Tomato growers are short of pickers for the long harvest season. A supplier of greenhouse equipment wants to offer them a tomato harvesting robot: a six-axis arm with a cut-and-hold tool and cameras, on a battery carrier with a crate. It drives along the row, cuts a truss by its stalk, keeps hold of it and lays it in the crate.

People work in the same rows. The robot must stop for them, be stopped by hand from either flank, and roll freely when its power is off. The air is warm and humid, and leaves brush the machine. The supplier will also mount the arm on its own machines and its own tools on the arm, so both those faces are fixed. It expects to sell 100 robots a year.

The maker is a general machine builder. It forms sheet, machines, welds and finishes metal, and buys from foundries, forges, moulders, gear cutters, extruders, toolmakers and electronics assemblers.

| Need | Target or limit |
|---|---|
| Payload at the tool face, tool included | 5 kg |
| Reach from the shoulder axis | at least 800 mm |
| Joint speed | at least 150°/s |
| Stalks; jaw opening | 3 to 8 mm; at least 20 mm |
| Cutting force | 100 N |
| Supply and running time | 48 V; 4 h at 450 W average |
| Sealing | IP54 |
| Mass without crate | at most 160 kg |
| Carrier, arm aside | at most 900 mm wide, 1,100 mm long |
| Travel speed | 0.5 m/s on floors, 0.3 m/s on rails |
| Pipe rails | Ø51 mm at 425 mm centres |
| Crate | 500 × 410 × 170 mm, load 150 N |
| Tool face | ISO 9409-1-50-4-M6 |
| Arm's foot | four M8 bolts and two Ø8 mm dowels on Ø132 mm |

# The design

## What the row and the truss ask for

Three loads size the machine:

- **Arm level, 5 kg at its end.** With the wrist at full stretch, the payload alone asks 5 × 9.81 × (0.820 + 0.143) = 47 N m of the shoulder. With the links, the tool and a further 5 kg, I estimate 120 N m.
- **The cut.** 100 N at the blade, well out from the guides.
- **The carrier.** At the limits it weighs 160 + 15 = 175 kg. With two thirds of that on the castors they carry 175 × 9.81 × 2/3 = 1,145 N, so I use 1,200 N.

Energy is 450 × 4 = 1,800 Wh. A new 48 V, 40 Ah battery, fully drained, gives 1,920 / 450 = 4.3 h, and ageing uses up the margin. So I take 50 Ah, about 5 kg heavier, whose 2,400 Wh give the 4 h at 1,800 / 2,400 = 75% of its capacity. Its case is 450 mm wide and stands 25 mm left of the middle, clear of the front scanner's cable.

## Choices that shape the machine

| Choice | Taken | Alternative | Why it loses |
|---|---|---|---|
| Arm's place | Rear edge, crate in front | Middle of the deck | 2 × (75 + 410) + 240 for bumpers = 1,210 mm, over the limit |
| Joints | Three large, three small | Six large | Bought parts weigh 1.7 kg more per wrist joint, or about 43 N m more at the shoulder for all three |
| Castors | On one rocker beam | Fixed to the frame | Four rigid points let a drive wheel lose its load on uneven floors |
| Rail drive | Rail and floor wheels on one shaft | Separate rail drives | Two more drive units add 9.6 kg |
| Cut and hold | One motor, sprung plate | Separate holding motor | It has to be timed; the plate meets the stalk by its shape |
| Camera cables | Outside the arm | Through the joints | 4.8 + 3.7 mm will not pass the wrist's 5.8 mm grommet |

The pedestal puts the shoulder axis 757 mm above the floor. A Ø120 mm barrel there clears the crate's top at 671.5 mm by 25 mm. The 24 kg battery sits at the front, 500 mm ahead of the drive axle, where it helps to balance an arm that leans backwards.

## Six joints from two modules

Each joint stacks a hollow strain wave reducer, frameless motor, brake, encoders and drive board on one axis. At 3,000 rpm, 100:1 gives 180°/s. Links of 425, 395 and 102 mm give 922 mm of reach.

| Axis | Static torque, payload at the tool face | Rated / peak |
|---|---|---|
| J1 | none, its axis is vertical | 120 / 150 N m |
| J2 | 47 N m; about 120 with links and tool | 120 / 150 N m |
| J3 | 5 × 9.81 × 0.538 = 26 N m | 120 / 150 N m |
| J4 | 5 × 9.81 × 0.143 = 7 N m; about 11 with the wrist | 14 / 28 N m |
| J5 | 5 × 9.81 × 0.100 = 5 N m | 14 / 28 N m |
| J6 | small while the load is near its axis | 14 / 28 N m |

The large motor gives 0.16 N m/A × 10 A × 100 × 0.75 = 120 N m, the small one 0.14 × 1.5 × 100 × 0.67 = 14 N m. The large reducer bears 140 N m on average and 204 N m at peak. Crossed rollers in each reducer take the tilting load. The 2 N m brake holds 200 N m through the gearing.

The upper tube, Ø93 × 3.5 mm, sees about 9 MPa nominal at its drilled ends under 150 N m. Even four times that at the countersinks is well below 6061-T6's fatigue strength of about 97 MPa, so stiffness sets its size.

The foot takes one dowel in a reamed hole and the other in an 8.04 × 8.4 mm slot. Two round holes would bind on small errors in their spacing.

## Cutting without dropping the truss

One pinion drives two racks, so both jaws close by 12 mm. Its pitch radius is 6.4 mm, and 3.5 N m gives 3,500 / 6.4 / 2 = 273 N a rack. After guide friction and springs I expect 130 N at the blade on an 8 mm stalk.

The blade closes on a polyurethane strip, and the motor stalls there. Below it, a hinged plate presses the stalk against the serrated anvil finger. Three springs of 1.4 N/mm, squeezed by 7.8 mm, give about 27 N on a 4.5 mm stalk. Open, the plate swings out and leaves about 22 mm.

## Rails, floors and people

Four flanged wheels run on the rails; the driven pair, of 55 mm radius, shares its shafts with the floor wheels of 100 mm radius. At 350°/s that gives 0.34 and 0.61 m/s. Two drives of 20 N m push with 2 × 20 / 0.1 = 400 N on the floor.

The rocker lets each castor move 9.5 mm up or down. With both castors turned outward, its beam, a 35 × 35 × 2 mm tube, sees 600 × (326 + 28) / 2,420 = 88 MPa at the pivot hole.

Scanners at two opposite corners see all round, and bumpers cover both ends. There is a stop button on each flank and one in front. Hand levers latch the wheel brakes open for pushing.

## Materials and processes at 100 a year

| Pieces | Material | Process, and what it asks |
|---|---|---|
| Joint housings, forearm bend | A356 | Sand cast, milled, painted; 2 mm stock on machined faces |
| Foot, link tubes, tube flanges, tool housing | 6061-T6 | Turned; round shapes with few cross features |
| Output flanges | 7075-T6 | Turned, drilled |
| Motor shafts | 42CrMo4 | Turned, journals ground |
| Fingers, pressure plate | 7075-T6 | Milled; cutter radii in inside corners |
| Gripper body | 6061-T6 | Milled; guides open at both sides |
| Sliders, pinion, blade | Stainless 420 | Milled, teeth included; turned and hobbed; laser cut and ground; all hardened |
| Frame, pedestal, rocker | S235 | Sawn tube and laser-cut plate, MIG welded |
| Body, lid, tray | DC01, 1.5 mm | Laser cut, bent, powder coated; one bend radius |
| Caps | ABS | Injection moulded |
| Idle wheels | Acetal | Turned |
| Tyres, anvil strip | TPU | Sawn from tube and strip |

Reducers, motors, brakes, bearings, wheel drives, castors, cameras, scanners, battery and control units are bought.

## Wires through the arm, cameras outside

Power and CAN run from board to board through bores of 18 mm in the large joints and 8 mm in the wrist. A 15 A fuse protects the feed and a 6.3 A fuse the wrist. The camera cables run in one spiral wrap, held on every link so that each loop spans one joint. Leaves can catch these loops. That stays open: before release they need a smooth guard, which the model lacks.

## Assembly and service

1. Weld and coat the frame; fit running gear, body, battery and electronics plate.
2. Build each joint on the link that it drives, reducer first, while its screws are in view.
3. Dowel the base joint to the pedestal. Build the outer arm from the tool end inward, and join it through the upper tube.
4. Plug the harnesses, set the encoders at the zero marks, close the caps, fit the tool and latch the lid.

A long key under the cap reaches the link screws, so a joint comes off whole. The lid slides forward off the pedestal with the arm in place.

## Verdict on each target

| Target | Verdict |
|---|---|
| 5 kg payload | To be tested: the estimate equals J2's rating, so the tool must count within the 5 kg, and the load's centre must stay near the tool face |
| Reach | Met, 922 mm |
| Joint speed | Not shown under load: the gearing gives 180°/s at 3,000 rpm, but whether the battery's voltage suffices against the motors' back-EMF has to be worked out; moves of several joints that would draw more than 15 A are slowed |
| Stalks of 3 to 8 mm | To be tested |
| Jaw opening | Met, about 22 mm |
| 100 N cut | To be tested: 130 N expected, but only 100 N at peak torque if the guides run dry, so their greasing interval has to be set |
| 48 V, 4 h | Met: the battery gives 2,400 / 450 = 5.3 h when new, and still 4 h once ageing has taken 25% of its capacity |
| IP54 | Arm to be tested; gripper and cameras not shown: the gripper still needs gaskets and the cameras a stated rating; carrier missed, as it is sealed from above but drains round its floor. Before release it has to be worked out how to seal the walls' lower edges, which stand 0.5 mm off the floor plate, the two side seams and the cable passages, and how to drain the floor at IP54; then it needs the same test as the arm |
| Mass | To be weighed: summing the pieces gives about 148 kg |
| Width | Met, 810 mm with both castors turned outward |
| Length | Met, about 960 mm with bumpers and cable loop |
| Travel speed | Met, 0.61 and 0.34 m/s |
| Rails, crate, tool face, foot | Met by their dimensions; the crate's 150 N load is to be tested |
| Stopping for people, and by hand from either flank; rolling with the power off | Each flank has its stop button; stopping distances and scanner fields have to be worked out, then all tested |
| Warm, humid air; leaves | Not shown: heat in the closed joints has to be worked out, the blackened screws need a rustproof finish, and the camera loops their guard |
| 100 a year | Processes suit it; not costed |

The model still lacks the carrier's seals and IP54 drains, the gripper's gaskets and the camera loops' guard.

Two small parts need endurance tests. The blade finger's first spring pocket may see up to 180 MPa, close to its estimated fatigue limit of 187 MPa. The outer plate spring may last only some 100,000 cuts on 8 mm stalks. First, the finger needs more metal round that pocket, and the spring a lower stress or a set replacement interval.

design.py (build123d, millimetres) builds the pieces and their assembly, and ends with product, the parts list, where each made piece names the folder of its shop programs. Its other words: bodies: what moves as one, the first standing still; joins: how the copies of a body hold; joints: a tree, each at 0 in the pose drawn; couples: gears, screws, belts and cables; rolls: how it runs on the floor; springs: their two ends; order: each copy with the way it comes from, and how far; show: about six seconds of the product at work; along: threaded on before the wire is fixed; carries: the load of its use; yearly: how many are made in a year; spec: the ratings, loads, sizes and flows of such a product; drives: what moves each axis; tools: tool points with their payload; harnesses: wires and cables with their ends, holds and runs, cut to length; tolerances: datums, sizes and fits that matter, by piece. Part 1 of 5:

FILE: design.py
"""Tomato truss harvester: a six-axis 5 kg arm with a cut-and-hold gripper and two wrist cameras, on a battery carrier with a crate."""

from collections import defaultdict, namedtuple
from itertools import cycle
from math import acos, asin, atan2, cos, degrees, dist, pi, radians, sin, sqrt, tan
from types import SimpleNamespace

from build123d import *


# ---------------------------------------------------------------- Arm

SHOULDER_HEIGHT, UPPER_ARM, FOREARM, WRIST_STEP, FLANGE_REACH = 152, 425, 395, 102, 100
POSE = {"J1": 46, "J2": 32, "J3": -125, "J4": -83.5, "J5": -109.5, "J6": 0}  # from the upright, straight arm
LIMIT = {"J1": 175, "J2": 175, "J3": 160, "J4": 175, "J5": 175, "J6": 175}
RATIO, JOINT_SPEED, PAYLOAD = 100, 180, 5
SEAM, PILOT, SLIP, BOND, EDGE = 0.5, 3, 0.02, 0.04, 0.4  # running gap, pilot length, play a side on pilots and in bonds, lead-in
RING, CAP_WALL, CAP_RIM, CAP_SCREW = 3, 2, 1.5, 2.5
GASKET, GASKET_GAP, RING_LIP = 1, 0.7, 1  # the ring seats on its lip and squeezes the sponge gasket 30%
FIT, NOSE_PRESS = 0.005, 0.01  # a side: play of the pilot that centres the motor shaft in the reducer, and the wave generator's interference
BOARD, CABLE_PLATE, PLATE_POST, SENSE_GAP = 1.6, 5, 6, 1.3  # the encoder rings run 0.4 from their chips
MOTOR_MAGNET, OUTPUT_MAGNET, SET_SCREW, WAVE_STRIP, REAR_PLAY = 3.5, 3.5, (2, 5), 0.3, 0.05
TUBE_FOOT, TUBE_PRESS, REGISTER = -1.5, 0.02, 2  # the cable tube's end, its interference a side, and the depth that centres the reducer in the output flange
PLATE_BAR, PLATE_SEAT, PLATE_FLOAT, SEAT_WALL = 6.4, 3.8, 0.3, 2.5  # cable plate: its arms, its bearing seat, the bearing's room to slide; wall round bearing and seal
RELEASE_ANGLE, RELEASE_STEM = 335, (1.5, 5)  # the brake's hand release
HUB_GRIP, DISC_HUB, DISC_FLOAT = 5, 3, 1  # flange under the hub screws; foot of the brake disc's hub, and its room to slide
CORNERS = (45, 135, 225, 315)  # cap screws and board posts
LINE, ZERO_MARK, ZERO_MARK_AT = 0.3, (1.5, 0.6), 2  # fine seams; diameter and depth of the zero marks, and their distance from the joint
STOCK = 2  # on the machined faces of castings
BLEND_SPREAD = 0.4  # the blend between barrel and branch widens toward the flanks


class Module(SimpleNamespace):
    """Sizes of one joint module. z runs from the driven face to the cap, x along the branch; _r is a radius and _z a height."""

    __hash__ = object.__hash__


LARGE = Module(
    name="Large", r=60, mid_z=74, branch=64, top_z=135, blend=3, ring_r=49.5, cap_screw_r=55,
    skirt_r=56, room_r=55.5, branch_wall=10, pilot_r=40, cap_boss_r=4.5,  # housing
    bolt=4, bolts=12, bolt_r=51, bolt_length=16, link_bolt_length=20, dowel=4, flange_z=8, rim_z=12, groove=(2.4, 1.5), key_angle=165, key_span=17,  # output flange
    hub_r=14, hub_z=24, hub_bolt=8, hub_bolts=8, hub_bolt_r=21, hub_bolt_length=16,  # flexspline boss
    gear_r=55, gear_body_r=43, race_r=35, spline_r=32, spline_z=30, web_z=39, web=7, gear_z=42,  # reducer
    stator_r=40, air_r=24.5, core_z=(53, 75), winding=3, sleeve_r=45, shoulder_r=38, sleeve_z=82,  # motor
    bearing=(30, 42, 7), bearing_z=(45, 79), seal=(40, 4), front_plate=4, front_hub_r=24, spigot=2, waves=5, spring_turns=4, spring_gap=1.5,  # bearings
    shaft_bore_r=11.5, nose_r=14, flat=1, rotor_r=17, collar_r=19, magnet_seat_r=13, tube_r=11, tube_wall=2, tube_bearing=(20, 27, 4), tube_seal=(30, 4),  # shafts
    rear_r=48, rear_rim=3, post=3, post_r=44, post_boss_r=4.5, post_length=22,  # rear flange
    brake_z=(88.5, 101.5), brake_r=34, disc_r=25, brake_bolt=3, brake_bolt_r=29, brake_bolt_length=16,  # brake
    code_r=22.5, read_r=18.4, pole=2, board_r=48, lead_r=35, tie_r=26, bundle_r=2.2, motor_wire="AWG16 PTFE",  # electrics
    bus_amps=15, motor_amps=10, rated=120, peak=150,  # 0.16 N m/A through 100:1 at 75%; the reducer bears 140 N m on average and 204 at peak
)
SMALL = Module(
    name="Small", r=40, mid_z=WRIST_STEP / 2, branch=WRIST_STEP / 2, top_z=97.5, blend=6, ring_r=30, cap_screw_r=35.5,
    skirt_r=37, room_r=36, branch_wall=7, pilot_r=24, cap_boss_r=3.2,  # housing
    bolt=3, bolts=8, bolt_r=32, bolt_length=12, link_bolt_length=16, dowel=3, flange_z=6, rim_z=10, groove=(2, 1.3), key_angle=180, key_span=29,  # output flange
    hub_r=7.5, hub_z=16.5, hub_bolt=4, hub_bolts=6, hub_bolt_r=11.5, hub_bolt_length=12,  # flexspline boss
    gear_r=35, gear_body_r=28, race_r=22, spline_r=18, spline_z=22, web_z=28, web=6, gear_z=30,  # reducer
    stator_r=25, air_r=15, core_z=(40, 50), winding=3, sleeve_r=28.5, shoulder_r=23.5, sleeve_z=56,  # motor
    bearing=(17, 26, 5), bearing_z=(32.5, 54), seal=(23, 3), front_plate=3, front_hub_r=15.5, spigot=1.5, waves=3, spring_turns=2, spring_gap=1,  # bearings
    shaft_bore_r=6, nose_r=8, flat=0.5, rotor_r=9.8, collar_r=11, magnet_seat_r=7.4, tube_r=5.5, tube_wall=1.5, tube_bearing=(10, 15, 4), tube_seal=(17, 4),  # shafts
    rear_r=31.5, rear_rim=2.5, post=2.5, post_r=28.3, post_boss_r=3.2, post_length=18,  # rear flange
    brake_z=(61, 71), brake_r=20.5, disc_r=14, brake_bolt=2.5, brake_bolt_r=17.3, brake_bolt_length=12,  # brake
    code_r=14.5, read_r=11.2, pole=1.28, board_r=31.5, lead_r=21, tie_r=17, bundle_r=1.6, motor_wire="AWG22 PTFE",  # electrics
    bus_amps=6, motor_amps=1.5, rated=14, peak=28,  # 0.14 N m/A through 100:1 at 67%; the reducer bears 14 N m on average and 36 at peak
)
FRONT_SCREW, BRAKE_ANGLES, PLATE_ANGLES = 2.5, (0, 120, 240), (45, 225)
JOINT_PLUGS = {"tube": ("J1", 0.74, 175), "branch": ("J2", 0.62, 86), "motor": ("J3", 0.65, 135), "brake": ("J4", 0.72, 285), "wrist": ("J5", 0.66, 254)}  # on the drive board: part of its radius, angle
LEAD_NOTCH = 9

FOOT_HEIGHT = SHOULDER_HEIGHT - LARGE.mid_z
FOOT_R, FOOT_NECK, FOOT_BOLT_R, FOOT_SEAT = 74.5, 63, 66, 12
FOOT_POCKET, FOOT_POCKET_R, FOOT_ARCH = 20, 58.5, (44, 62)  # width, floor and arch of the four bolt pockets
FOOT_ROOM_R, FOOT_RECESS_R, FOOT_RECESS, FOOT_SCREW_R, FOOT_PLATE = 54, 61, 5, 57, 2
FOOT_DOWEL, FOOT_DOWEL_DEPTH = 8, 9  # the first dowel locates the foot in a reamed hole
FOOT_SLOT = (FOOT_DOWEL + 0.4, FOOT_DOWEL + 2 * SLIP)  # the second clocks it in a slot that points at that hole: length and width
UPPER_R, FOREARM_R = 46.5, 41
TUBE_FLANGE, TUBE_LIP, TUBE_SPIGOT, TUBE_SCREW_AT = 8, 4, 24, 8
BAND_STRAIGHT, BAND_TOP = 13, 28
BAND_GRIP = 1.2  # it is moulded 2% under flange and tube
SPIGOT_PLATE, SPIGOT_WALL, UPPER_WALL, FOREARM_WALL, TUBE_SEAT = 14, 3, 3.5, 3, 0.5  # the last: bored out of each tube end for its spigot
BEND_END, BEND_WALL, BEND_FULL, BEND_BROAD = 72, 4.5, 2.9, 2.3  # the last two: how square the outer sweep is, and its flanks
TOOL_END = FLANGE_REACH - SMALL.mid_z
TOOL_HOUSING, TOOL_ROOM_R, TOOL_SCREW_R, TOOL_PORT_Z, TOOL_PORT_FLAT = 37, 28, 35.5, -19, 38.5
TOOL_GROOVE_Z = (-17, -16)
ISO_PILOT_R, ISO_RECESS_R, ISO_RECESS, ISO_BOLT_R, ISO_NOSE = 31.5, 15.75, 6, 25, 4  # ISO 9409-1-50-4-M6
TOOL_BOARD_R, TOOL_POST, TOOL_POST_R = 27, 5, 22
TOOL_PLUGS = {"arm": (-13, -7), "socket": (12, -9), "button": (0, 9)}

# ---------------------------------------------------------------- Tool: x along J6 from the flange face, z up

BRACKET, BRACKET_R, BRACKET_WIDTH, BRACKET_TOP, BRACKET_CORNER, BRACKET_BEVEL = 5, 39, 62, 150, 12, 0.8
LIGHT_HOLE, LIGHT_Y, LIGHT_Z = 21, 18.5, (55, 120)
ADAPTER, ADAPTER_R, ADAPTER_PILOT_R, ADAPTER_SCREW = 8, 37.5, 11.5, (12.5, 27.5)
GRIP_START = BRACKET + 2 * ADAPTER
GRIP_END, GRIP_WIDTH, GRIP_HEIGHT, GRIP_BEVEL, SIDE_PLATE = 120, 60, 39, 1, 2
GRIP_SCREW, SIDE_SCREW_X, SIDE_SCREW_Z = (22, 15), (49, 67, 85), 15
GRIP_ROOM, GRIP_ROOM_HEIGHT, GRIP_ROOM_CORNER = (30, 98), 24, 5.5
GUIDE_SEAM_X, CLIP_HOLE_X, CLIP_HOLE_Y, GREASE_Y = 107, (53, 64, 75), -26, 26
GEARMOTOR_R, GEARMOTOR_X, GEARMOTOR_BOSS, GEARMOTOR_SCREW_Y, GRIP_LEAD_X = 13, (27, 104), 12, 10, 67
GRIP_RATED, GRIP_PEAK = 3.5, 4.5  # N m
RACK_X, RACK_Z, RACK_HEIGHT, RACK_Y, STEM, SLIDE_PLAY = (110, 115), 10.6, 10, (-30, 30), 5, 0.03
MODULE, TEETH, BACKLASH, STROKE, OVERTRAVEL = 0.8, 16, 0.08, 12, 1  # the last: left to each rack once the edge is on the anvil strip, to take up spring and play
COVER, COVER_HEIGHT, COVER_SCREW_Y = 1.5, 15.4, 24  # over the pinion, between the sliders' stems
LUG_END, LUG_Y, FINGER_SCREW_X, STOP_PIN, STOP_PIN_Y, STOP_NOTCH = 139, (-3, 7.5), (126, 134), 3, 3, 1.5
FINGER_START, FINGER_TIP, FINGER_TOP, ROOT_Y, JAW_Y = 120.5, 220, 15, (6, 13), (5, 12)
ANVIL_Y = -ROOT_Y[0]
FINGER_BACK = [(FINGER_TIP, JAW_Y[1], 3), (174, JAW_Y[1], 20), (146, ROOT_Y[1], 20), (FINGER_START, ROOT_Y[1]), (FINGER_START, ROOT_Y[0])]
FINGER_SIDE = [(FINGER_START, -FINGER_TOP), (138, -FINGER_TOP, 20), (180, 0, 20), (FINGER_TIP, 0, 4), (FINGER_TIP, FINGER_TOP), (FINGER_START, FINGER_TOP)]
BLADE, BLADE_Z, BLADE_TANG, BLADE_X, BLADE_ANGLE, BLADE_SCREW_X = 0.8, 12, 167, (194, 218), 20, (171, 213)
BLADE_EDGE = [(BLADE_X[0], ANVIL_Y - 0.1), (BLADE_X[1], ANVIL_Y - 0.5)]  # shut, it bites into the strip; its tip leads by what the fingers spring in the cut
STRIP_X, STRIP_Z, STRIP_HEIGHT, STRIP_DEPTH, STRIP_GRIP = 191, 11.6, 5, 2.5, 0.1  # the anvil strip's inner end and middle, its section, and its squeeze a side
PAD, PAD_Z, PAD_HEIGHT, PAD_PLAY, PAD_TAIL, PAD_REST = 2.5, 5.8, 10.5, 0.2, 8.5, 9  # the last: degrees that it swings out to its stop
PAD_PIVOT, PAD_PIN, PAD_EAR, PAD_FORK_Y = (150, JAW_Y[0] - PAD), (2.5, 20), 3.5, 7
PAD_FACE = [(BLADE_X[0] - PAD_PIVOT[0], -0.4), (FINGER_TIP - PAD_PIVOT[0], 1)]  # from its hinge: it stands proud at the blade's heel and falls back to the tip
WINDOW_X, WINDOW, WINDOW_DEPTH = (183, 212), 8, 0.5
PAD_SPRING_X, PAD_SPRING_D, PAD_SPRING_WIRE, PAD_SPRING_FITTED, PAD_SPRING_FREE, PAD_SEATS = (186, 194.5, 203), 7, 0.7, 10.7, 18.5, (2.3, 1.6, 1)
JAW_SAW_R, JAW_SAW, ANVIL_FACE = 10, 1, [(STRIP_X, ANVIL_Y), (FINGER_TIP, ANVIL_Y)]
STRIP_CUTS = [(STRIP_Z - JAW_SAW / 2 + k * (STRIP_HEIGHT - 2 * STRIP_GRIP - JAW_SAW) / 4, STRIP_DEPTH) for k in range(-2, 3)]  # height, depth
JAW_CUTS = STRIP_CUTS + [(1.5 * k + 0.8, 0.5) for k in range(5)]  # the strip's groove and the serrations
PAD_CUTS = [(1.5 * k + 1, 0.5) for k in range(6)]  # its ribs face the anvil's grooves
DEPTH_CAMERA, DEPTH_CAMERA_Z, DEPTH_SCREW_Y = (25, 90, 25), 96.5, 22.5
COLOUR_CAMERA, COLOUR_CAMERA_AT, COLOUR_TILT = (14, 36, 36), (29, 0, 133.5), 17
YOKE_WIDTH, YOKE_SCREW_Y = 14, 5
TOOL_TIE_AT = (34, 8)  # on the lead plate: it takes the pull of the wrist's loop off the cameras' plugs
COUPLING = ((-14, -42, 59), (18, -56, 44))  # ends of the tool lead's coupling
COUPLING_STEPS = [(10, 0, 0.2), (11.5, 0.2, 0.8), (7, 0.8, 1)]  # diameter, and from and to as parts of its length
COUPLING_RIBS = [(13, 0.2 + 0.14 * k, 0.3 + 0.14 * k) for k in range(3)] + [(9 - k, 0.84 + 0.08 * k, 0.88 + 0.08 * k) for k in range(2)]  # grip rings of the nut, ribs of the sleeve
STALK = 4.5
STALK_AT = (203, ANVIL_Y + STALK / 2)

# ---------------------------------------------------------------- Carrier: the arm's axis at x = y = 0

SHEET, BEND_R = 1.5, 1.5
DECK = 500  # height of the lid above the floor
MOUNT = DECK + 105
LID_X, LID_FRONT, LID_REAR, LID_CORNER, LID_SKIRT, LID_HOLE, LID_HOLE_R = 350, -635, 80, 30, 10, (-301, -360), 3
TRAY, TRAY_Y = (565, 490, 30), -333
CRATE, CRATE_Y, CRATE_TURN = (500, 410, 170), -322, 1.5
FRAME_X, FRAME_FRONT, FRAME_REAR = LID_X - 5, LID_FRONT + 5, LID_REAR - 5  # inside of the body
TUBE, TUBE_WALL, TUBE_CORNER, RAIL_END, RIVET_NUT, RIVET_NUT_HEAD = 30, 2, 3, 45, 6, 7
FOAM, FOAM_GAP, SEAL_WIDTH = 6, 4, 12  # free and squeezed
FLOOR_Z, FLOOR_PLATE = 210, 5
LOWER_Z, UPPER_Z = FLOOR_Z + FLOOR_PLATE + TUBE / 2, DECK - SHEET - FOAM_GAP - TUBE / 2
BODY_Z = (FLOOR_Z + FLOOR_PLATE + 0.5, UPPER_Z + TUBE / 2)
COLUMN, COLUMN_WALL, COLUMN_CORNER, HEAD_PLATE, HEAD_BORE = 150, 3, 6, 10, 120
ARM_PLATE, ARM_PLATE_CORNER, ARM_PLATE_BOLT, PLATE_BORE = (184, 156, 15), 12, (83, 62), 60
CROSS_Y = (-405, -COLUMN / 2 - TUBE / 2)
LATCH_Y, LATCH_X, LATCH_SCREWS = (-579, -226, 25), 291, 10
KEEPER_X, KEEPER_WIDTH, KEEPER_EAR, KEEPER_SCREWS, KEEPER_HOOK = (-31, 10.5), 20, 8, 23, 7
GAUGE, GAUGE_AT = (82, 42), (-169, DECK - 49)
PANEL_HOLE, FRONT_STOP = 22.5, (240, 400)
PANEL_PARTS = {"override": (240, 400), "isolator": (-140, 340), "charge": (170, 330), "entry": (170, 420),
               "reset": (290, 400), "service": (290, 340), "aerial": (-140, 430)}  # rear wall
STOP_AT, STOP_ARM_END, STOP_BOX, STOP_SCREWS, STOP_LEAD_HOLE = (225, -45, DECK + 35), 285, (68, 45), 80, 16  # a stop button 625 above the floor on each flank, behind the crate
VENT, VENT_AT, VENT_HOLE, VENT_SCREWS, FAN_DEPTH = (120, 12), (-325, 385), 90, 100, 25  # filter fan and outlet in the side walls
WHEEL_R, WHEEL_X, WHEEL_Y, AXLE_R, AXLE_KEY = 100, (272, 322), -10, 12.5, (8, 3)
# Pipe rails of 51 at 425 centres: the flanges leave 8 of play to each side, and a caster passes them by 15 however it is turned
RAIL_TOP, RAIL_FLANGE, RAIL_FLANGE_X = 45, 20, (165, 173, 195)  # the flange's back, and the ends of its cone
RAIL_WHEEL_R, RAIL_WHEEL_X, RAIL_HUB_R, TYRE, TREAD_END = WHEEL_R - RAIL_TOP, (160, WHEEL_X[0]), 22, 8, 250
IDLE_R, IDLE_X = 50, (RAIL_FLANGE_X[0], TREAD_END)
DRIVE_X, DRIVE_BOLTS = (82, 152), [(x, WHEEL_Y + y) for x in (97, 137) for y in (-38, 38)]
MOTOR_TAIL, MOTOR_RISE, BRAKE_LEVER, LEVER_THROW = 190, 35, 120, 25  # from the wheel's axis; the hand release and its degrees
HANGER, HANGER_WIDTH, IDLE_Y, IDLE_Z = 8, 90, -580, RAIL_TOP + IDLE_R  # ahead of the casters
CASTER_AT, CASTER_HEIGHT, CASTER_R, CASTER_WIDTH, CASTER_TRAIL = (326, -495), 128, 50, 30, 28
CASTER_STEM, CASTER_LEG_R = (16, 25), 14
ROCKER, ROCKER_END, ROCKER_GAP = 35, 344, 10  # the casters' beam swings until an end meets the floor plate
ROCKER_Z = FLOOR_Z - ROCKER_GAP - ROCKER / 2
ROCKER_BOSS, ROCKER_BUSH, ROCKER_BOLT, ROCKER_THREAD, LUG_WIDTH = (22, 51), (14, 12, 20, 1), (12, 70), (10, 16), 70  # bush: seat, length, flange
BATTERY, BATTERY_X, BATTERY_Y, STRAP_WIDTH, STRAP_FOOT = (450, 176, 190), -25, -510, 40, 24  # off the middle, clear of the front scanner's cable
DECK_PLATE, DECK_PLATE_Y, DECK_MOUNT, DECK_MOUNTS = (610, 270, 6), -247, 20, (570, 230)  # electronics plate
DECK_PLATE_Z = FLOOR_Z + FLOOR_PLATE + DECK_MOUNT + DECK_PLATE[2]
POWER_BOARD, POWER_BOARD_AT, POWER_POSTS, POWER_POST = (160, 110), (-198, -70), (150, 100), 10
POWER_PLUGS = {"battery": (-68, -25), "arm": (68, -28), "wheels": (68, -6), "converter": (-60, 40), "coils": (12, -47), "chopper": (68, 16), "gauge": (-48, -47)}
SCANNER_AT, SCANNER, SCANNER_BACK, SCANNER_BOLTS, SCANNER_FLANGE = (340, FRAME_FRONT - 40), 70, 15, 84, 5.5  # at two opposite corners: each sees along one end and one flank
RAIL_GAUGE, RAIL_CAMERA_Y, RAIL_CAMERA_DROP, CAMERA_ANGLE = 425, -600, 24, (60, 55, 32)  # it looks along the left rail; width and legs of its bracket
BUMPER, BUMPER_Z, BUMPER_LEAD_X = (770, 120, 50), LOWER_Z + 45, 240  # the carrier stops in 35 on the rails; on the floor the scanners stop it first

# Units on the electronics plate: size, place, and top sockets (plug, x, y)
SAFETY_SOCKETS = [{"coils": "Micro-Fit 2x3", "power": "Micro-Fit 2", "front scanner": "M12 8", "front stop": "Micro-Fit 2x2", "front bumper": "Micro-Fit 2", "reset": "Micro-Fit 2", "override": "Micro-Fit 2x2"},
                  {"arm": "Micro-Fit 2x2", "wheels": "Micro-Fit 2x2", "left stop": "Micro-Fit 2x2", "rear scanner": "M12 8", "rear bumper": "Micro-Fit 2", "right stop": "Micro-Fit 2x2", "net": "RJ45"}]
UNITS = {
    "Arm controller": ((180, 245, 45), (-10, 0), {"power": ("XT30", -60, -70), "logic": ("Micro-Fit 2", -60, 0), "stop": ("Micro-Fit 2x2", 40, -80), "net": ("RJ45", 70, 20), "arm": ("M17 6", 0, 60)}),
    "Wheel driver": ((110, 80, 35), (-185, 85), {"power": ("XT30", -35, -28), "logic": ("Micro-Fit 2", -12, -28), "stop": ("Micro-Fit 2x2", 10, -28), "bus": ("JST XH 2", 35, -28),
                                                 "left motor": ("M17 6", -42, 20), "left encoder": ("M12 8", -14, 20), "right encoder": ("M12 8", 14, 20), "right motor": ("M17 6", 42, 20)}),
    "Brake chopper": ((28, 94, 40), (-278, 45), {"power": ("XT30", 0, -30)}),
    "Converter": ((100, 40, 30), (-180, 15), {"in": ("XT30", -40, 0), **{name: ("Micro-Fit 2", 13 * k - 24, 0) for k, name in enumerate(("fan", "wheels", "safety", "router", "computer", "arm"))}}),
    "Vision computer": ((110, 110, 55), (175, 70), {"power": ("Micro-Fit 2", -40, -10), "bus": ("JST XH 2", -40, 15), "net": ("RJ45", 0, -35), "depth": ("USB-A", -15, 40), "colour": ("USB-A", 10, 40),
                                                    "rail": ("USB-A", -35, -38), "battery": ("JST XH 2", 35, -30)}),
    "Radio router": ((130, 60, 25), (190, -35), {"power": ("Micro-Fit 2", -53, -18), "aerial": ("SMA", -55, 18), "arm": ("RJ45", -30, 0), "computer": ("RJ45", -3, -15), "safety": ("RJ45", 28, 10), "service": ("RJ45", 54, 18),
                                                 "front scanner": ("RJ45", 52, -16), "rear scanner": ("RJ45", -5, 17)}),
    "Safety relay": ((160, 50, 75), (185, -105), {name: (plug, 22 * k - 66 + 6 * (y < 0), y) for row, y in zip(SAFETY_SOCKETS, (-12, 12)) for k, (name, plug) in enumerate(row.items())}),
}
UNIT_EAR, SOCKET_RISE, TIE_MOUNT = 12, 3, 4.6
TIE_MOUNTS = {"battery": (0, -110), "gauge": (0, -215), "charge": (0, 110), "coils": (0, 0), "front scanner": (0, 215), "front stop": (0, 245), "front bumper": (0, 275),
              "front range": (0, 300), "rail camera": (0, -270), "battery data": (0, 80), "rear scanner": (1, -235), "rear range": (1, -190),
              "main": (1, -270), "isolator": (1, -110), "aerial": (1, -140), "rear bumper": (1, 205), "charge socket": (1, 110), "override": (1, 235),
              "service": (1, 265), "reset": (1, 295), "left stop": (1, -60), "right stop": (1, 60)}  # under the upper cross members: which one, and x

# ---------------------------------------------------------------- Features

PITCH = {2: 0.4, 2.5: 0.45, 3: 0.5, 4: 0.7, 5: 0.8, 6: 1, 8: 1.25, 10: 1.5, 12: 1, 16: 2, 22: 1.5}  # M12 and M22 are fine threads
CLEAR = {2: 2.4, 2.5: 2.9, 3: 3.4, 4: 4.5, 5: 5.5, 6: 6.6, 8: 9}
HEAD = {2: 3.8, 2.5: 4.5, 3: 5.5, 4: 7, 5: 8.5, 6: 10, 8: 13}
SUNK = 2.24  # ISO 10642 head, in diameters
DOWN, UP = (0, 0, -1), (0, 0, 1)
CUT, KEEP = Mode.SUBTRACT, Mode.INTERSECT

# kind: drill, blind, ream, tap (through), blind tap, or flat (a flat-bottomed seat); sink: diameter of a 90 degree countersink
Hole = namedtuple("Hole", "kind d depth places along sink", defaults=(DOWN, 0))


def polar(r, angles, z=0):
    return [(r * cos(radians(a)), r * sin(radians(a)), z) for a in angles]


def circle_of(r, count, z=0):
    return polar(r, [360 * (k + 0.5) / count for k in range(count)], z)


def corners_of(width, depth, z=0):
    return [(sx * width / 2, sy * depth / 2, z) for sx in (-1, 1) for sy in (-1, 1)]


def chamfered(points):
    """Corners (u, v), with each (u, v, c) replaced by the two ends of its chamfer."""
    out = []
    for before, point, after in zip(points[-1:] + points, points, points[1:] + points[:1]):
        if len(point) == 2:
            out.append(point)
        else:
            out += [tuple(p + (q - p) * point[2] / dist(point[:2], other[:2]) for p, q in zip(point[:2], other)) for other in (before, after)]
    return out


def outline(points, plane=Plane.XY):
    """A sketch through corners (u, v); a third number rounds the corner."""
    if sum(a[0] * b[1] - a[1] * b[0] for a, b in zip(points, points[1:] + points[:1])) < 0:
        points = points[::-1]
    with BuildSketch(plane) as sketch:
        Polygon(*[p[:2] for p in points], align=None)
        for u, v, radius in (p for p in points if len(p) == 3):
            fillet(sketch.vertices().sort_by_distance((u, v, 0))[0], radius)
    return sketch.sketch


def oblong(u0, u1, v0, v1, radius=0):
    return [(u, v, radius)[: 3 if radius else 2] for u, v in ((u0, v0), (u1, v0), (u1, v1), (u0, v1))]


def prism(points, axis, start, end, mode=Mode.ADD):
    """An outline extruded along "x" (it lies in y, z), "y" (in x, z) or "z" (in x, y)."""
    plane, way = {"x": (Plane.YZ, 1), "y": (Plane.XZ, -1), "z": (Plane.XY, 1)}[axis]
    extrude(outline(points, plane.offset(way * start)), way * (end - start), dir=plane.z_dir, mode=mode)


def block(x0, x1, y0, y1, z0, z1, radius=0, mode=Mode.ADD):
    prism(oblong(x0, x1, y0, y1, radius), "z", z0, z1, mode)


def turned(profile, mode=Mode.ADD):
    """A half section (r, z) revolved about z; a third number chamfers the corner."""
    revolve(outline(chamfered(profile), Plane.XZ), Axis.Z, mode=mode)


def annulus(inner, outer, z0, z1, mode=Mode.ADD):
    turned(oblong(inner, outer, z0, z1), mode)


def rods(d, length, places, along=UP, mode=Mode.ADD):
    with Locations(*[Plane(p, z_dir=along).location for p in places]):
        Cylinder(d / 2, length, align=(Align.CENTER, Align.CENTER, Align.MIN), mode=mode)


def rod_between(d, a, b):
    rods(d, dist(a, b), [a], Vector(b) - Vector(a))


def drilled(holes):
    for hole in holes:
        rods(hole.d, hole.depth, hole.places, hole.along, CUT)
        if hole.kind == "blind tap":
            rods(hole.d - PITCH[hole.d], hole.depth + 2 * PITCH[hole.d], hole.places, hole.along, CUT)
        with Locations(*[Plane(p, z_dir=hole.along).location for p in hole.places]):
            if hole.sink:
                Cone(hole.sink / 2, 0, hole.sink / 2, align=(Align.CENTER, Align.CENTER, Align.MIN), mode=CUT)
            if hole.kind == "ream":
                Cylinder(hole.d / 2 - 0.1, hole.depth + 0.5, align=(Align.CENTER, Align.CENTER, Align.MIN), mode=CUT)
                with Locations((0, 0, hole.depth + 0.5)):
                    Cone(hole.d / 2 - 0.1, 0, 0.3 * (hole.d - 0.2), align=(Align.CENTER, Align.CENTER, Align.MIN), mode=CUT)


def turned_piece(profile, holes=()):
    with BuildPart() as piece:
        turned(profile)
        drilled(holes)
    return piece.part


def flat_piece(points, thickness, holes=(), windows=()):
    with BuildPart() as piece:
        prism(points, "z", 0, thickness)
        for window in windows:
            prism(window, "z", 0, thickness, CUT)
        drilled(holes)
    return piece.part


def folded(path, t=SHEET):
    """The section of a bent sheet whose metal lies to the left of the path."""
    ways = [(Vector(b) - Vector(a)).normalized() for a, b in zip(path, path[1:])]
    near, far = [], []
    for point, a, b in zip(path, ways[:1] + ways, ways + ways[-1:]):
        across = Vector(point) + Vector(-a.Y - b.Y, a.X + b.X) * (t / (1 + a.dot(b)))
        turn = a.cross(b).Z
        near.append((*point, BEND_R + t * (turn > 0))[: 3 if turn else 2])
        far.append((across.X, across.Y, BEND_R + t * (turn < 0))[: 3 if turn else 2])
    return near + far[::-1]


def female(holes):
    return [{"male": False, "d": h.d, "pitch": PITCH[h.d], "from": p, "to": Vector(p) + Vector(h.along) * h.depth} for h in holes if "tap" in h.kind for p in h.places]


def male(d, start, end):
    return [{"male": True, "d": d, "pitch": PITCH[d], "from": (0, 0, start), "to": (0, 0, end)}]


# ---------------------------------------------------------------- Joint modules


def housing_skin(j):
    """Barrel and branch of one diameter, run long, and the blend between them."""
    r, far, flank, crotch, w = j.r, 3 * j.r, j.blend + BLEND_SPREAD * j.r, j.r + j.blend, sqrt(0.5)
    wide = 2 * crotch - flank
    with BuildPart() as barrel:
        Cylinder(r, 2 * far)
        prism([(0, flank), (0, -flank), (2 * r, -wide), (2 * r, wide)], "y", -far, far, CUT)
    with BuildPart() as branch:
        rods(2 * r, far, [(0, 0, 0)], (1, 0, 0))
        prism([(flank, 0), (wide, 2 * r), (-r, 2 * r), (-r, -2 * r), (wide, -2 * r)], "y", -far, far, CUT)
    faces = [f for body in (barrel, branch) for f in body.faces() if f.geom_type == GeomType.CYLINDER or f.center().length > far - 1]
    for y in (r, -r):
        for up in (1, -1):
            rows = [[(h, v, up * e), (h, v, up * h), (e, v, up * h)] for h, v, e in ((0, y, flank), (r, y, crotch), (r, 0, crotch))]
            faces.append(Face.make_bezier_surface(rows, [[k, k * w, k] for k in (1, w, 1)]))
        arcs = [Edge.make_tangent_arc((0, y, up * flank), (0, 0, -up), (flank, y, 0)) for up in (1, -1)]
        faces.append(Face(Wire([Edge.make_line((0, y, flank), (0, y, -flank)), *arcs])))
    return Pos(0, 0, j.mid_z) * Solid(Shell(faces))


def housing_room(j, stock=0, reach=1):
    """The hollow of a housing: reducer well, stator seat, electronics bay and branch. stock is left on the machined faces."""
    floor, inner_face = j.web_z + j.web + 1, j.branch - j.branch_wall
    with BuildPart() as room:
        rods(2 * j.room_r - 3, inner_face, [(0, 0, j.mid_z)], (1, 0, 0))
        block(-j.r, j.branch, -j.r, j.r, j.web_z - STOCK, floor, mode=CUT)
        annulus(0, j.sleeve_r + 3, floor, j.sleeve_z + stock, CUT)
        turned([(0, -reach), (j.skirt_r - stock, -reach), (j.skirt_r - stock, j.web_z - stock), (j.stator_r - stock, j.web_z - stock),
                (j.stator_r - stock, j.core_z[1] - stock), (j.shoulder_r - stock, j.core_z[1] - stock), (j.shoulder_r - stock, j.sleeve_z + stock),
                (j.sleeve_r, j.sleeve_z + stock), (j.sleeve_r, floor, 1.5), (j.room_r, floor, 1.5), (j.room_r, j.top_z + reach), (0, j.top_z + reach)])
        rods(2 * (j.pilot_r - stock), j.branch_wall + reach, [(inner_face, 0, j.mid_z)], (1, 0, 0))
        rods(2 * j.post_boss_r, j.sleeve_z + stock - floor, polar(j.post_r + 0.6 * (j is LARGE), CORNERS, floor), UP, CUT)
        rods(2 * j.cap_boss_r, 11 + reach, polar(j.cap_screw_r, CORNERS, j.top_z + reach), DOWN, CUT)
    return room.part


def link_screws(j, z=0):
    """The ring of screws that joins two links."""
    return polar(j.bolt_r, [360 * (k + 0.75) / j.bolts for k in range(j.bolts)], z)


def link_dowel(j, z=0):
    return polar(j.bolt_r, [90 + 90 / j.bolts], z)


def mating_holes(j, face, depth, kind="tap"):
    """Screw ring and dowel of the face that an output flange or a tube flange sits on"""
    on_face = lambda points: [tuple(face.from_local_coords(p)) for p in points]
    inward = tuple(-face.z_dir)
    return [Hole(kind, j.bolt, depth, on_face(link_screws(j)), inward), Hole("ream", j.dowel, j.dowel + 1, on_face(link_dowel(j)), inward)]


def flange_holes(j, top):
    return [Hole("drill", CLEAR[j.bolt], top, link_screws(j, top)), Hole("drill", j.dowel + 0.1, top, link_dowel(j, top))]


def branch_face(j):
    return Plane((j.branch, 0, j.mid_z), x_dir=DOWN, z_dir=(1, 0, 0))


def web_screws(j, z):
    """The ring of screws that holds the reducer, between the board posts."""
    return polar(j.bolt_r, [CORNERS[0] + 360 * (k + 0.5) / j.bolts for k in range(j.bolts)], z)


def key_hole(j):
    """To change a joint as a whole, a long key reaches the link screws through it from under the cap, as the joint is turned with its brake released"""
    return Hole("drill", j.bolt + 0.2, j.web + 1, polar(j.bolt_r, [j.key_angle], j.web_z), UP)


def zero_mark(j, face, angle, z=-ZERO_MARK_AT):
    """A dot beside a joint's seam; the one on the other link is brought in line with it to set the encoder."""
    at, axis = face.from_local_coords(polar(j.r, [angle], z)[0]), face.from_local_coords((0, 0, z))
    return Hole("drill", *ZERO_MARK, [tuple(at)], tuple((axis - at).normalized()))


def housing_holes(j):
    seat = j.web_z + j.web
    return {
        "seats": [Hole("flat", HEAD[j.bolt] + 1, 3, web_screws(j, seat + 3))],
        "web": [Hole("drill", CLEAR[j.bolt], j.web + 1, web_screws(j, j.web_z), UP), key_hole(j)],
        "cap": [Hole("blind tap", CAP_SCREW, 6, polar(j.cap_screw_r, CORNERS, j.top_z))],
        "posts": [Hole("blind tap", j.post, 7, polar(j.post_r, CORNERS, j.sleeve_z))],
        "branch": mating_holes(j, branch_face(j), j.branch_wall + 2 * PITCH[j.bolt], "blind tap"),
        "zero mark": [*[zero_mark(j, Plane.XY, angle, SEAM + ZERO_MARK_AT) for angle in (0, 180)], zero_mark(j, branch_face(j), 90)],
    }


def make_housing(j):
    with BuildPart() as piece:
        add(housing_skin(j))
        block(-2 * j.r, j.branch, -2 * j.r, 2 * j.r, SEAM, j.top_z, mode=KEEP)
        add(housing_room(j), mode=CUT)
        turned([(0, SEAM), (j.skirt_r + 0.8, SEAM), (j.skirt_r, SEAM + 0.8), (0, SEAM + 0.8)], CUT)  # lead-in for the seam seal
        with Locations(branch_face(j).location):
            Cone(j.pilot_r, j.pilot_r + EDGE, EDGE, align=(Align.CENTER, Align.CENTER, Align.MAX), mode=CUT)
        for holes in housing_holes(j).values():
            drilled(holes)
    return piece.part


def groove_r(j):
    return j.skirt_r - j.groove[1]


def output_flange_profile(j):
    """Its rim is so high that the link screws are captive: with their heads against the reducer, 6 of their length stay in the holes."""
    rim, half, middle = j.skirt_r - 0.25, j.groove[0] / 2, j.flange_z / 2
    bore, well, register = j.tube_r - j.tube_wall, j.gear_body_r + SEAM, j.race_r + SLIP
    return [(bore, -PILOT, 1), (j.pilot_r - SLIP, -PILOT, EDGE), (j.pilot_r - SLIP, 0), (rim, 0, EDGE),
            (rim, middle - half), (groove_r(j), middle - half), (groove_r(j), middle + half), (rim, middle + half), (rim, j.rim_z, EDGE), (well, j.rim_z, EDGE),
            (well, j.flange_z + REGISTER), (register, j.flange_z + REGISTER, EDGE), (register, j.flange_z), (j.tube_r, j.flange_z, EDGE), (j.tube_r, TUBE_FOOT), (bore, TUBE_FOOT)]


def hub_holes(j):
    """The reducer's output face is screwed on from the link's side."""
    seat = j.flange_z - HUB_GRIP
    return [Hole("flat", HEAD[j.hub_bolt] + 1, seat + PILOT, circle_of(j.hub_bolt_r, j.hub_bolts, -PILOT), UP),
            Hole("drill", CLEAR[j.hub_bolt], HUB_GRIP, circle_of(j.hub_bolt_r, j.hub_bolts, seat), UP)]


def make_output_flange(j):
    return turned_piece(output_flange_profile(j), flange_holes(j, j.rim_z) + hub_holes(j))


def board_z(j):
    return j.sleeve_z + j.rear_rim + j.post_length


def plate_z(j):
    return board_z(j) + BOARD + PLATE_POST


def tube_bearing_z(j):
    return plate_z(j) + PLATE_SEAT - PLATE_FLOAT - j.tube_bearing[2]


def cable_tube_profile(j):
    """It turns with the output and shields the wires from the motor shaft. From its foot: press seat, seal track, seat of the output's magnet ring, journal."""
    bore, foot, seat, journal = j.tube_r - j.tube_wall, j.tube_r + TUBE_PRESS, encoder_seat(j, "output")[0] - FIT, j.tube_bearing[0] / 2 + 0.005
    step, shoulder = board_z(j) + BOARD + SENSE_GAP, tube_bearing_z(j)
    top = shoulder + j.tube_bearing[2] - 0.2
    return [(bore, TUBE_FOOT), (foot, TUBE_FOOT, 0.3), (foot, j.flange_z), (j.tube_r, j.flange_z + 1), (j.tube_r, step - 0.5), (seat, step), (seat, shoulder), (journal, shoulder), (journal, top, 0.3), (bore, top)]


def make_cable_tube(j):
    return turned_piece(cable_tube_profile(j))


def front_screws(j, z):
    return polar((j.spline_r + j.stator_r) / 2 + 0.2, CORNERS, z)


def circular_spline_holes(j):
    return [Hole("tap", j.bolt, j.web_z - j.spline_z, web_screws(j, j.web_z)), Hole("blind tap", FRONT_SCREW, 6.5, front_screws(j, j.gear_z))]


def race(j, r):
    """The vee of the crossed roller bearing."""
    middle = (j.flange_z + j.hub_z) / 2 + 0.8
    return [(r, middle - 2), (r + 2, middle), (r, middle + 2)]


def make_circular_spline(j):
    """The reducer's rigid ring, with the outer ring of its crossed roller bearing. Its flange has a slot for the key over each link screw."""
    low, inner, teeth = j.flange_z + REGISTER + 1, j.race_r + 0.05, j.spline_r + 0.3
    with BuildPart() as piece:
        turned([(inner, low), *race(j, inner), (inner, j.hub_z + 0.5), (teeth, j.hub_z + 0.5), (teeth, j.gear_z, EDGE), (j.stator_r - SLIP, j.gear_z, EDGE),
                (j.stator_r - SLIP, j.web_z), (j.gear_r, j.web_z, EDGE), (j.gear_r, j.spline_z, EDGE), (j.gear_body_r, j.spline_z), (j.gear_body_r, low, EDGE)])
        with BuildSketch(Plane.XY.offset(j.spline_z)):
            for k in range(j.bolts):
                middle = CORNERS[0] + 360 * k / j.bolts
                SlotArc(Edge.make_three_point_arc(*polar(j.bolt_r, (middle - j.key_span / 2, middle, middle + j.key_span / 2))), key_hole(j).d)
        extrude(amount=j.web_z - j.spline_z, dir=UP, mode=CUT)
        drilled(circular_spline_holes(j))
    return piece.part


def flexspline_holes(j):
    return [Hole("blind tap", j.hub_bolt, j.hub_bolt_length - HUB_GRIP + 1, circle_of(j.hub_bolt_r, j.hub_bolts, j.flange_z), UP)]


def make_flexspline(j):
    """The flexible cup, with the inner ring of the crossed roller bearing."""
    inside = j.spline_r - 0.5
    return turned_piece([(j.hub_r, j.flange_z, 0.5), (j.race_r, j.flange_z, EDGE), *race(j, j.race_r), (j.race_r, j.hub_z), (j.spline_r, j.hub_z),
                         (j.spline_r, j.web_z), (inside, j.web_z), (inside, j.hub_z), (j.hub_r, j.hub_z)], flexspline_holes(j))


def flatted_bore(r, flat, z0, z1):
    with BuildSketch(Plane.XY.offset(z0)) as bore:
        Circle(r)
        with Locations((2 * r - flat, 0)):
            Rectangle(2 * r, 2 * r, mode=CUT)
    extrude(bore.sketch, z1 - z0, mode=CUT)


def make_wave_generator(j):
    """The cam with its thin ball bearing. Its hub carries the seal that runs on the cable tube and keeps the grease out of the hollow shaft."""
    outer, seat, mouth = j.spline_r - 0.55, j.tube_seal[0] / 2, j.spline_z - j.tube_seal[1] - 0.5
    with BuildPart() as piece:
        turned([(0, j.spline_z), (seat, j.spline_z), (seat, mouth, EDGE), (seat + SEAT_WALL, mouth, EDGE), (seat + SEAT_WALL, j.spline_z),
                (outer, j.spline_z, EDGE), (outer, j.web_z - 0.5), (0, j.web_z - 0.5)])
        annulus(0.78 * outer, 0.93 * outer, j.web_z - 2, j.web_z, CUT)
        flatted_bore(j.nose_r, j.flat, j.spline_z, j.web_z)
    return piece.part


def front_flange_profile(j):
    low, plate, seat = j.gear_z - j.spigot, j.gear_z + j.front_plate, j.bearing[1] / 2
    top, wall = j.bearing_z[0] + j.bearing[2], j.seal[0] / 2 - 0.7
    return [(j.seal[0] / 2, low, EDGE), (j.spline_r + 0.3 - FIT, low, EDGE), (j.spline_r + 0.3 - FIT, j.gear_z), (j.stator_r - 0.2, j.gear_z), (j.stator_r - 0.2, plate, EDGE),
            (j.front_hub_r, plate), (j.front_hub_r, top, EDGE), (seat, top, EDGE), (seat, j.bearing_z[0]), (wall, j.bearing_z[0]), (wall, low + j.seal[1]), (j.seal[0] / 2, low + j.seal[1])]


def front_flange_holes(j):
    return [Hole("drill", CLEAR[FRONT_SCREW], j.front_plate, front_screws(j, j.gear_z + j.front_plate))]


def make_front_flange(j):
    return turned_piece(front_flange_profile(j), front_flange_holes(j))


def make_shaft_seal(shaft, seat, width):
    lip, outer = shaft / 2, seat / 2
    return turned_piece([(lip, 0.5), (lip + 0.7, 0.5), (lip + 1.2, width - 1), (outer - 1, width - 1), (outer - 1, 0), (outer, 0), (outer, width, EDGE), (lip + 0.6, width)])


def shaft_top(j):
    return board_z(j) - SENSE_GAP


def motor_shaft_profile(j):
    journal, nose, seat, top = j.bearing[0] / 2 + 0.005, j.nose_r - SLIP, j.rotor_r - BOND, shaft_top(j)
    tail, collar = j.bearing_z[1] + j.bearing[2], j.core_z[1] + 2
    return [(j.shaft_bore_r, j.spline_z), (j.nose_r + NOSE_PRESS, j.spline_z, 0.3), (j.nose_r + NOSE_PRESS, j.web_z - 0.5), (journal, j.web_z - 0.5, 0.2), (journal, j.bearing_z[0] + j.bearing[2]),
            (seat, j.bearing_z[0] + j.bearing[2], 0.3), (seat, j.core_z[1]), (j.collar_r, j.core_z[1]), (j.collar_r, collar), (seat, collar), (seat, j.bearing_z[1]),
            (journal, j.bearing_z[1]), (journal, tail, 0.2), (nose, tail), (nose, top - MOTOR_MAGNET), (j.magnet_seat_r - SLIP, top - MOTOR_MAGNET),
            (j.magnet_seat_r - SLIP, top, 0.2), (j.shaft_bore_r, top)]


def shaft_flats(j):
    """The flats that drive the wave generator and the brake disc."""
    return [(j.spline_z, j.web_z - 0.5), (j.brake_z[0] + DISC_HUB - DISC_FLOAT, shaft_top(j) - MOTOR_MAGNET)]


def make_motor_shaft(j):
    with BuildPart() as piece:
        turned(motor_shaft_profile(j))
        for z0, z1 in shaft_flats(j):
            block(j.nose_r - j.flat - SLIP / 2, j.r, -j.r, j.r, z0, z1, mode=CUT)
    return piece.part


def raceway(bearing, play=0):
    r, width = round(bearing[0] / 2 + 0.16 * (bearing[1] - bearing[0]), 2) + play, bearing[2]
    return [(r, 0), (r, width / 2 - 1), (r + 1, width / 2), (r, width / 2 + 1), (r, width)]


def make_bearing_inner(bearing):
    bore, width = bearing[0] / 2, bearing[2]
    return turned_piece([(bore, 0, 0.3), *raceway(bearing), (bore, width, 0.3)])


def make_bearing_outer(bearing):
    outer, width = bearing[1] / 2, bearing[2]
    return turned_piece([(outer, 0, 0.3), *raceway(bearing, 0.05), (outer, width, 0.3)])


def make_wave_spring(j):
    """Nested turns, squeezed by 0.9 and drawn 0.1 into each seat. They press with 170 N (wrist: 58), and the wave generator thrusts with 120 N (40) at most."""
    inner, outer, stack = j.bearing[1] / 2 - 2.3, j.bearing[1] / 2 - 0.4, j.spring_turns * WAVE_STRIP
    heights = {30 * k / j.waves: (j.spring_gap + 0.2 - stack) * sin(radians(15 * k)) ** 2 - 0.1 for k in range(13)}
    with BuildPart() as wave:
        loft([outline(oblong(inner, outer, z, z + stack), Plane.XZ.rotated((0, 0, angle))) for angle, z in heights.items()])
    with BuildPart() as piece:
        with PolarLocations(0, j.waves):
            add(wave.part)
    return piece.part


def make_stator(j):
    """18 slots, with the end windings at both faces."""
    low, high = j.core_z
    with BuildPart() as piece:
        annulus(j.air_r, j.stator_r - BOND, low, high)
        with Locations((0, 0, (low + high) / 2)), PolarLocations(j.air_r, 18):
            Box(2, 1.5, high - low, mode=CUT)
        turned(oblong(j.air_r + 1.5, j.shoulder_r - 1, low - j.winding, high + j.winding, 1))
    return piece.part


def make_rotor(j):
    """16 magnets on a steel sleeve."""
    low, high = j.core_z
    with BuildPart() as piece:
        turned([(j.rotor_r, low), (j.air_r - 0.5, low), (j.air_r - 0.5, high), (j.rotor_r, high, EDGE)])
        with Locations((0, 0, (low + high) / 2)), PolarLocations(j.air_r - 0.5, 16):
            Box(4, 1, high - low, mode=CUT)
    return piece.part


def rear_flange_profile(j):
    seat, floor, rim = j.bearing[1] / 2 + 0.005, j.bearing_z[1] + j.bearing[2] + j.spring_gap, j.sleeve_z + j.rear_rim
    return [(seat, j.bearing_z[1], EDGE), (j.shoulder_r - REAR_PLAY, j.bearing_z[1], EDGE), (j.shoulder_r - REAR_PLAY, j.sleeve_z), (j.rear_r, j.sleeve_z), (j.rear_r, rim, 0.3),
            (j.brake_r + 1, rim), (j.brake_r + 1, j.brake_z[0], EDGE), (seat - 2.3, j.brake_z[0]), (seat - 2.3, floor), (seat, floor)]


def rear_flange_holes(j):
    return [Hole("drill", CLEAR[j.post], j.rear_rim, polar(j.post_r, CORNERS, j.sleeve_z + j.rear_rim)),
            Hole("tap", j.brake_bolt, j.brake_z[0] - j.bearing_z[1], polar(j.brake_bolt_r, BRAKE_ANGLES, j.brake_z[0]))]

def lead_notch(j):
    return oblong(-LEAD_NOTCH / 2, LEAD_NOTCH / 2, j.lead_r - 4, j.rear_r + 8, 3.5)


def make_rear_flange(j):
    with BuildPart() as piece:
        turned(rear_flange_profile(j))
        prism(lead_notch(j), "z", j.bearing_z[1], j.brake_z[0], CUT)
        drilled(rear_flange_holes(j))
    return piece.part


def brake_seat_z(j):
    return j.brake_z[1] - j.brake_bolt


def make_brake(j):
    """Coil body, armature and pressure plate, with the slot that the disc runs in. The stem of its hand release rises past the board:
    with the cap off, a thumb on it frees this one joint without power, for as long as it presses. All drawn as one solid"""
    (low, high), (thick, wide) = j.brake_z, RELEASE_STEM
    bore, stem, armature, tip = j.nose_r + 3, j.board_r + 1, high - 6, j.top_z - 3
    with BuildPart() as piece:
        turned([(bore, low), (j.brake_r, low, EDGE), (j.brake_r, high, EDGE), (bore, high), (bore, high - 1.5), (j.disc_r + 0.4, high - 1.5), (j.disc_r + 0.4, high - 4), (bore, high - 4)])
        lever = [(j.brake_r - 1, armature), (stem + thick, armature, 2 * thick), (stem + thick, tip), (stem, tip), (stem, armature + thick, thick), (j.brake_r - 1, armature + thick)]
        extrude(outline(lever, Plane.XZ.rotated((0, 0, RELEASE_ANGLE))), wide / 2, both=True)
        drilled([Hole("drill", CLEAR[j.brake_bolt], high - low, polar(j.brake_bolt_r, BRAKE_ANGLES, high)),
                 Hole("flat", HEAD[j.brake_bolt] + 0.5, j.brake_bolt, polar(j.brake_bolt_r, BRAKE_ANGLES, high))])
    return piece.part


def make_brake_disc(j):
    high = j.brake_z[1]
    with BuildPart() as piece:
        annulus(0, j.nose_r + 2.5, j.brake_z[0] + DISC_HUB, high - 1)
        annulus(0, j.disc_r, high - 3.9, high - 1.6)
        flatted_bore(j.nose_r, j.flat, j.brake_z[0], high)
    return piece.part


def encoder_seat(j, shaft):
    """Bore radius and height of the ring on the "motor" shaft or the "output" tube."""
    return (j.magnet_seat_r, MOTOR_MAGNET) if shaft == "motor" else (j.tube_r - 0.25, OUTPUT_MAGNET)


def encoder_holes(j, shaft):
    bore, height = encoder_seat(j, shaft)
    return [Hole("tap", SET_SCREW[0], j.code_r - bore + 0.3, [(j.code_r, 0, height / 2)], (-1, 0, 0))]


def make_encoder_ring(j, shaft):
    """A hub with nonius tracks of 32 and 31 pole pairs toward the board. Their field falls by e in a third of a pole's width, so each chip reads its own ring only.
    A set screw holds it, so that board and brake can be changed."""
    bore, height = encoder_seat(j, shaft)
    return turned_piece(oblong(bore, j.code_r, 0, height, 0.1), encoder_holes(j, shaft))


def board_notches(j):
    """Ways past the board's edge for the branch's wires, the motor leads and the brake leads: centre and diameter."""
    return polar(j.board_r + 2, (0, 90, 270), BOARD), 10


def make_drive_board(j):
    notches, notch = board_notches(j)
    return turned_piece(oblong(j.tube_r + 1, j.board_r, 0, BOARD), [Hole("drill", j.post + 0.2, BOARD, polar(j.post_r, CORNERS, BOARD)), Hole("drill", notch, BOARD, notches)])


def cable_plate_bar(j):
    end = j.post_r + PLATE_BAR / 2
    return oblong(-end, end, -PLATE_BAR / 2, PLATE_BAR / 2, 3)


def eye_r(j):
    return j.tube_r - j.tube_wall - SEAM


def make_eye_grommet(j):
    """It lines the cable plate's eye, and reaches into the turning tube without touching it."""
    neck, lip = eye_r(j), PLATE_SEAT - CABLE_PLATE
    bore = neck - 0.4 * j.tube_wall
    return turned_piece([(bore, lip - 2), (neck - 0.2, lip - 2), (neck + 0.3, lip - 0.4), (neck + 0.3, lip), (neck, lip), (neck, 0), (neck + 2, 0), (neck + 2, 1, EDGE), (bore, 1, EDGE)])


def cable_plate_holes(j):
    return [Hole("drill", 2 * eye_r(j), CABLE_PLATE, [(0, 0, CABLE_PLATE)]), Hole("drill", CLEAR[j.post], CABLE_PLATE, polar(j.post_r, (0, 180), CABLE_PLATE))]


def make_cable_plate(j):
    """A bridge between two posts, along x. Its eye holds the cable tube's bearing beside the encoder ring, and leads the wires out over the tube's turning end; they are tied to its arms."""
    with BuildPart() as piece:
        prism(cable_plate_bar(j), "z", 0, CABLE_PLATE)
        annulus(0, j.tube_bearing[1] / 2 + SEAT_WALL, 0, CABLE_PLATE)
        annulus(0, j.tube_bearing[1] / 2, 0, PLATE_SEAT, CUT)
        drilled(cable_plate_holes(j))
    return piece.part


def make_grommet(hole_r, sheet, wall=1):
    bore, lip, mouth = hole_r - wall, hole_r + 1.5, [0.7] * (wall < hole_r)
    return turned_piece([(bore, -1.2, *mouth), (lip, -1.2, EDGE), (lip, 0), (hole_r, 0), (hole_r, sheet), (lip, sheet), (lip, sheet + 1.2, EDGE), (bore, sheet + 1.2, *mouth)])


def cap_ring_profile(j):
    return [(j.ring_r + CAP_RIM, 0), (j.r - RING_LIP, 0), (j.r - RING_LIP, -GASKET_GAP), (j.r, -GASKET_GAP), (j.r, RING, 0.8), (j.ring_r, RING, 0.3), (j.ring_r, CAP_RIM), (j.ring_r + CAP_RIM, CAP_RIM)]


def cap_ring_holes(j):
    return [Hole("drill", CLEAR[CAP_SCREW], RING, polar(j.cap_screw_r, CORNERS, RING), sink=SUNK * CAP_SCREW)]


def make_cap_ring(j):
    return turned_piece(cap_ring_profile(j), cap_ring_holes(j))


def cap_profile(j):
    rim, face = j.ring_r + CAP_RIM - 0.3, j.ring_r - 0.15
    return [(0, RING - CAP_WALL), (face - 2.5, RING - CAP_WALL), (face - 1.5, 0), (rim, 0), (rim - 0.1, CAP_RIM), (face, CAP_RIM), (face - 0.1, RING), (0, RING)]


def make_cap(j):
    return turned_piece(cap_profile(j))


def make_cap_gasket(j):
    return turned_piece(oblong(j.ring_r - 1, j.r - RING_LIP - 0.2, 0, GASKET), [Hole("drill", CAP_SCREW + 0.1, GASKET, polar(j.cap_screw_r, CORNERS, GASKET))])


# ---------------------------------------------------------------- Links

FOOT_PROFILE = [(FOOT_RECESS_R, 0, EDGE), (FOOT_R, 0, EDGE), (FOOT_R, 4), (LARGE.r, FOOT_NECK), (LARGE.r, FOOT_HEIGHT, EDGE), (LARGE.pilot_r, FOOT_HEIGHT, EDGE),
                (LARGE.pilot_r, FOOT_HEIGHT - LARGE.branch_wall), (FOOT_ROOM_R, FOOT_HEIGHT - LARGE.branch_wall), (FOOT_ROOM_R, FOOT_RECESS), (FOOT_RECESS_R, FOOT_RECESS)]
FOOT_BOLT_ANGLES, FOOT_DOWEL_ANGLES, FOOT_SCREW_ANGLES = (0, 90, 180, 270), (45, 225), (25, 115, 205, 295)
FOOT_HOLES = [*mating_holes(LARGE, Plane.XY.offset(FOOT_HEIGHT), LARGE.branch_wall), zero_mark(LARGE, Plane.XY.offset(FOOT_HEIGHT), 180),
              Hole("drill", CLEAR[8], FOOT_SEAT, polar(FOOT_BOLT_R, FOOT_BOLT_ANGLES), UP),
              Hole("ream", FOOT_DOWEL, FOOT_DOWEL_DEPTH, polar(FOOT_BOLT_R, FOOT_DOWEL_ANGLES[:1]), UP),
              Hole("blind tap", 3, 8, polar(FOOT_SCREW_R, FOOT_SCREW_ANGLES, FOOT_RECESS), UP)]
FOOT_POCKET_OUTLINE = [(-FOOT_POCKET / 2, FOOT_SEAT, 3.2), (FOOT_POCKET / 2, FOOT_SEAT, 3.2), (FOOT_POCKET / 2, FOOT_ARCH[0], 15), (0, FOOT_ARCH[1], 3.2), (-FOOT_POCKET / 2, FOOT_ARCH[0], 15)]


def make_foot():
    with BuildPart() as piece:
        turned(FOOT_PROFILE)
        for angle in FOOT_BOLT_ANGLES:
            extrude(outline(FOOT_POCKET_OUTLINE, Plane.YZ.rotated((0, 0, angle)).offset(FOOT_POCKET_R)), FOOT_POCKET, mode=CUT)
        drilled(FOOT_HOLES)
        with BuildSketch():
            with PolarLocations(FOOT_BOLT_R, 1, FOOT_DOWEL_ANGLES[1]):
                SlotOverall(*FOOT_SLOT)
        extrude(amount=FOOT_DOWEL_DEPTH, mode=CUT)
    return piece.part


def make_foot_plate():
    """It closes the foot and carries the arm's socket"""
    return turned_piece(oblong(PANEL_HOLE / 2, FOOT_RECESS_R - 0.5, 0, FOOT_PLATE), [Hole("drill", CLEAR[3], FOOT_PLATE, polar(FOOT_SCREW_R, FOOT_SCREW_ANGLES, FOOT_PLATE))])


def cross_holes(kind, d, r, depth, heights, angles, sink=0):
    return [Hole(kind, d, depth, [polar(r, [a], z)[0] for z in heights], polar(-1, [a])[0], sink) for a in angles]


def tube_bore(bore, length):
    """The inside of a link tube from its far end back, with a bored seat at each end."""
    seat, depth = bore + TUBE_SEAT, TUBE_SPIGOT + 1
    return [(seat, length, EDGE), (seat, length - depth), (bore, length - depth - 1), (bore, depth + 1), (seat, depth), (seat, 0, EDGE)]


UPPER_LENGTH = UPPER_ARM - 2 * (LARGE.branch + TUBE_FLANGE)
UPPER_SPIGOT_R, UPPER_SCREW_ANGLES = UPPER_R - UPPER_WALL + TUBE_SEAT - BOND, (0, 90, 180, 270)
TUBE_FLANGE_PROFILE = [(LARGE.pilot_r - 3, -PILOT, EDGE), (LARGE.pilot_r - SLIP, -PILOT, EDGE), (LARGE.pilot_r - SLIP, 0), (LARGE.r, 0), (LARGE.r, TUBE_LIP), (LARGE.r - 3, TUBE_LIP),
                       (LARGE.r - 3, TUBE_FLANGE, EDGE), (UPPER_SPIGOT_R, TUBE_FLANGE), (UPPER_SPIGOT_R, TUBE_FLANGE + TUBE_SPIGOT, 1), (LARGE.pilot_r - 3, TUBE_FLANGE + TUBE_SPIGOT, 1)]
TUBE_FLANGE_HOLES = flange_holes(LARGE, TUBE_FLANGE) + cross_holes("tap", 4, UPPER_SPIGOT_R, 7, [TUBE_FLANGE + TUBE_SCREW_AT], UPPER_SCREW_ANGLES)
UPPER_TUBE_PROFILE = [(UPPER_R, 0), (UPPER_R, UPPER_LENGTH), *tube_bore(UPPER_R - UPPER_WALL, UPPER_LENGTH)]
UPPER_TUBE_HOLES = cross_holes("drill", CLEAR[4], UPPER_R, UPPER_WALL + 1, [TUBE_SCREW_AT, UPPER_LENGTH - TUBE_SCREW_AT], UPPER_SCREW_ANGLES, SUNK * 4)
BAND_PROFILE = [(LARGE.r - 3 - BAND_GRIP, TUBE_LIP), (LARGE.r, TUBE_LIP), (LARGE.r - 0.2, BAND_STRAIGHT), (UPPER_R + 1, BAND_TOP), (UPPER_R - BAND_GRIP, BAND_TOP), (UPPER_R - BAND_GRIP, BAND_TOP - 3),
                (LARGE.r - 3.2 - BAND_GRIP, BAND_STRAIGHT - 0.5)]


def make_tube_flange():
    return turned_piece(TUBE_FLANGE_PROFILE, TUBE_FLANGE_HOLES)


def make_upper_tube():
    return turned_piece(UPPER_TUBE_PROFILE, UPPER_TUBE_HOLES)
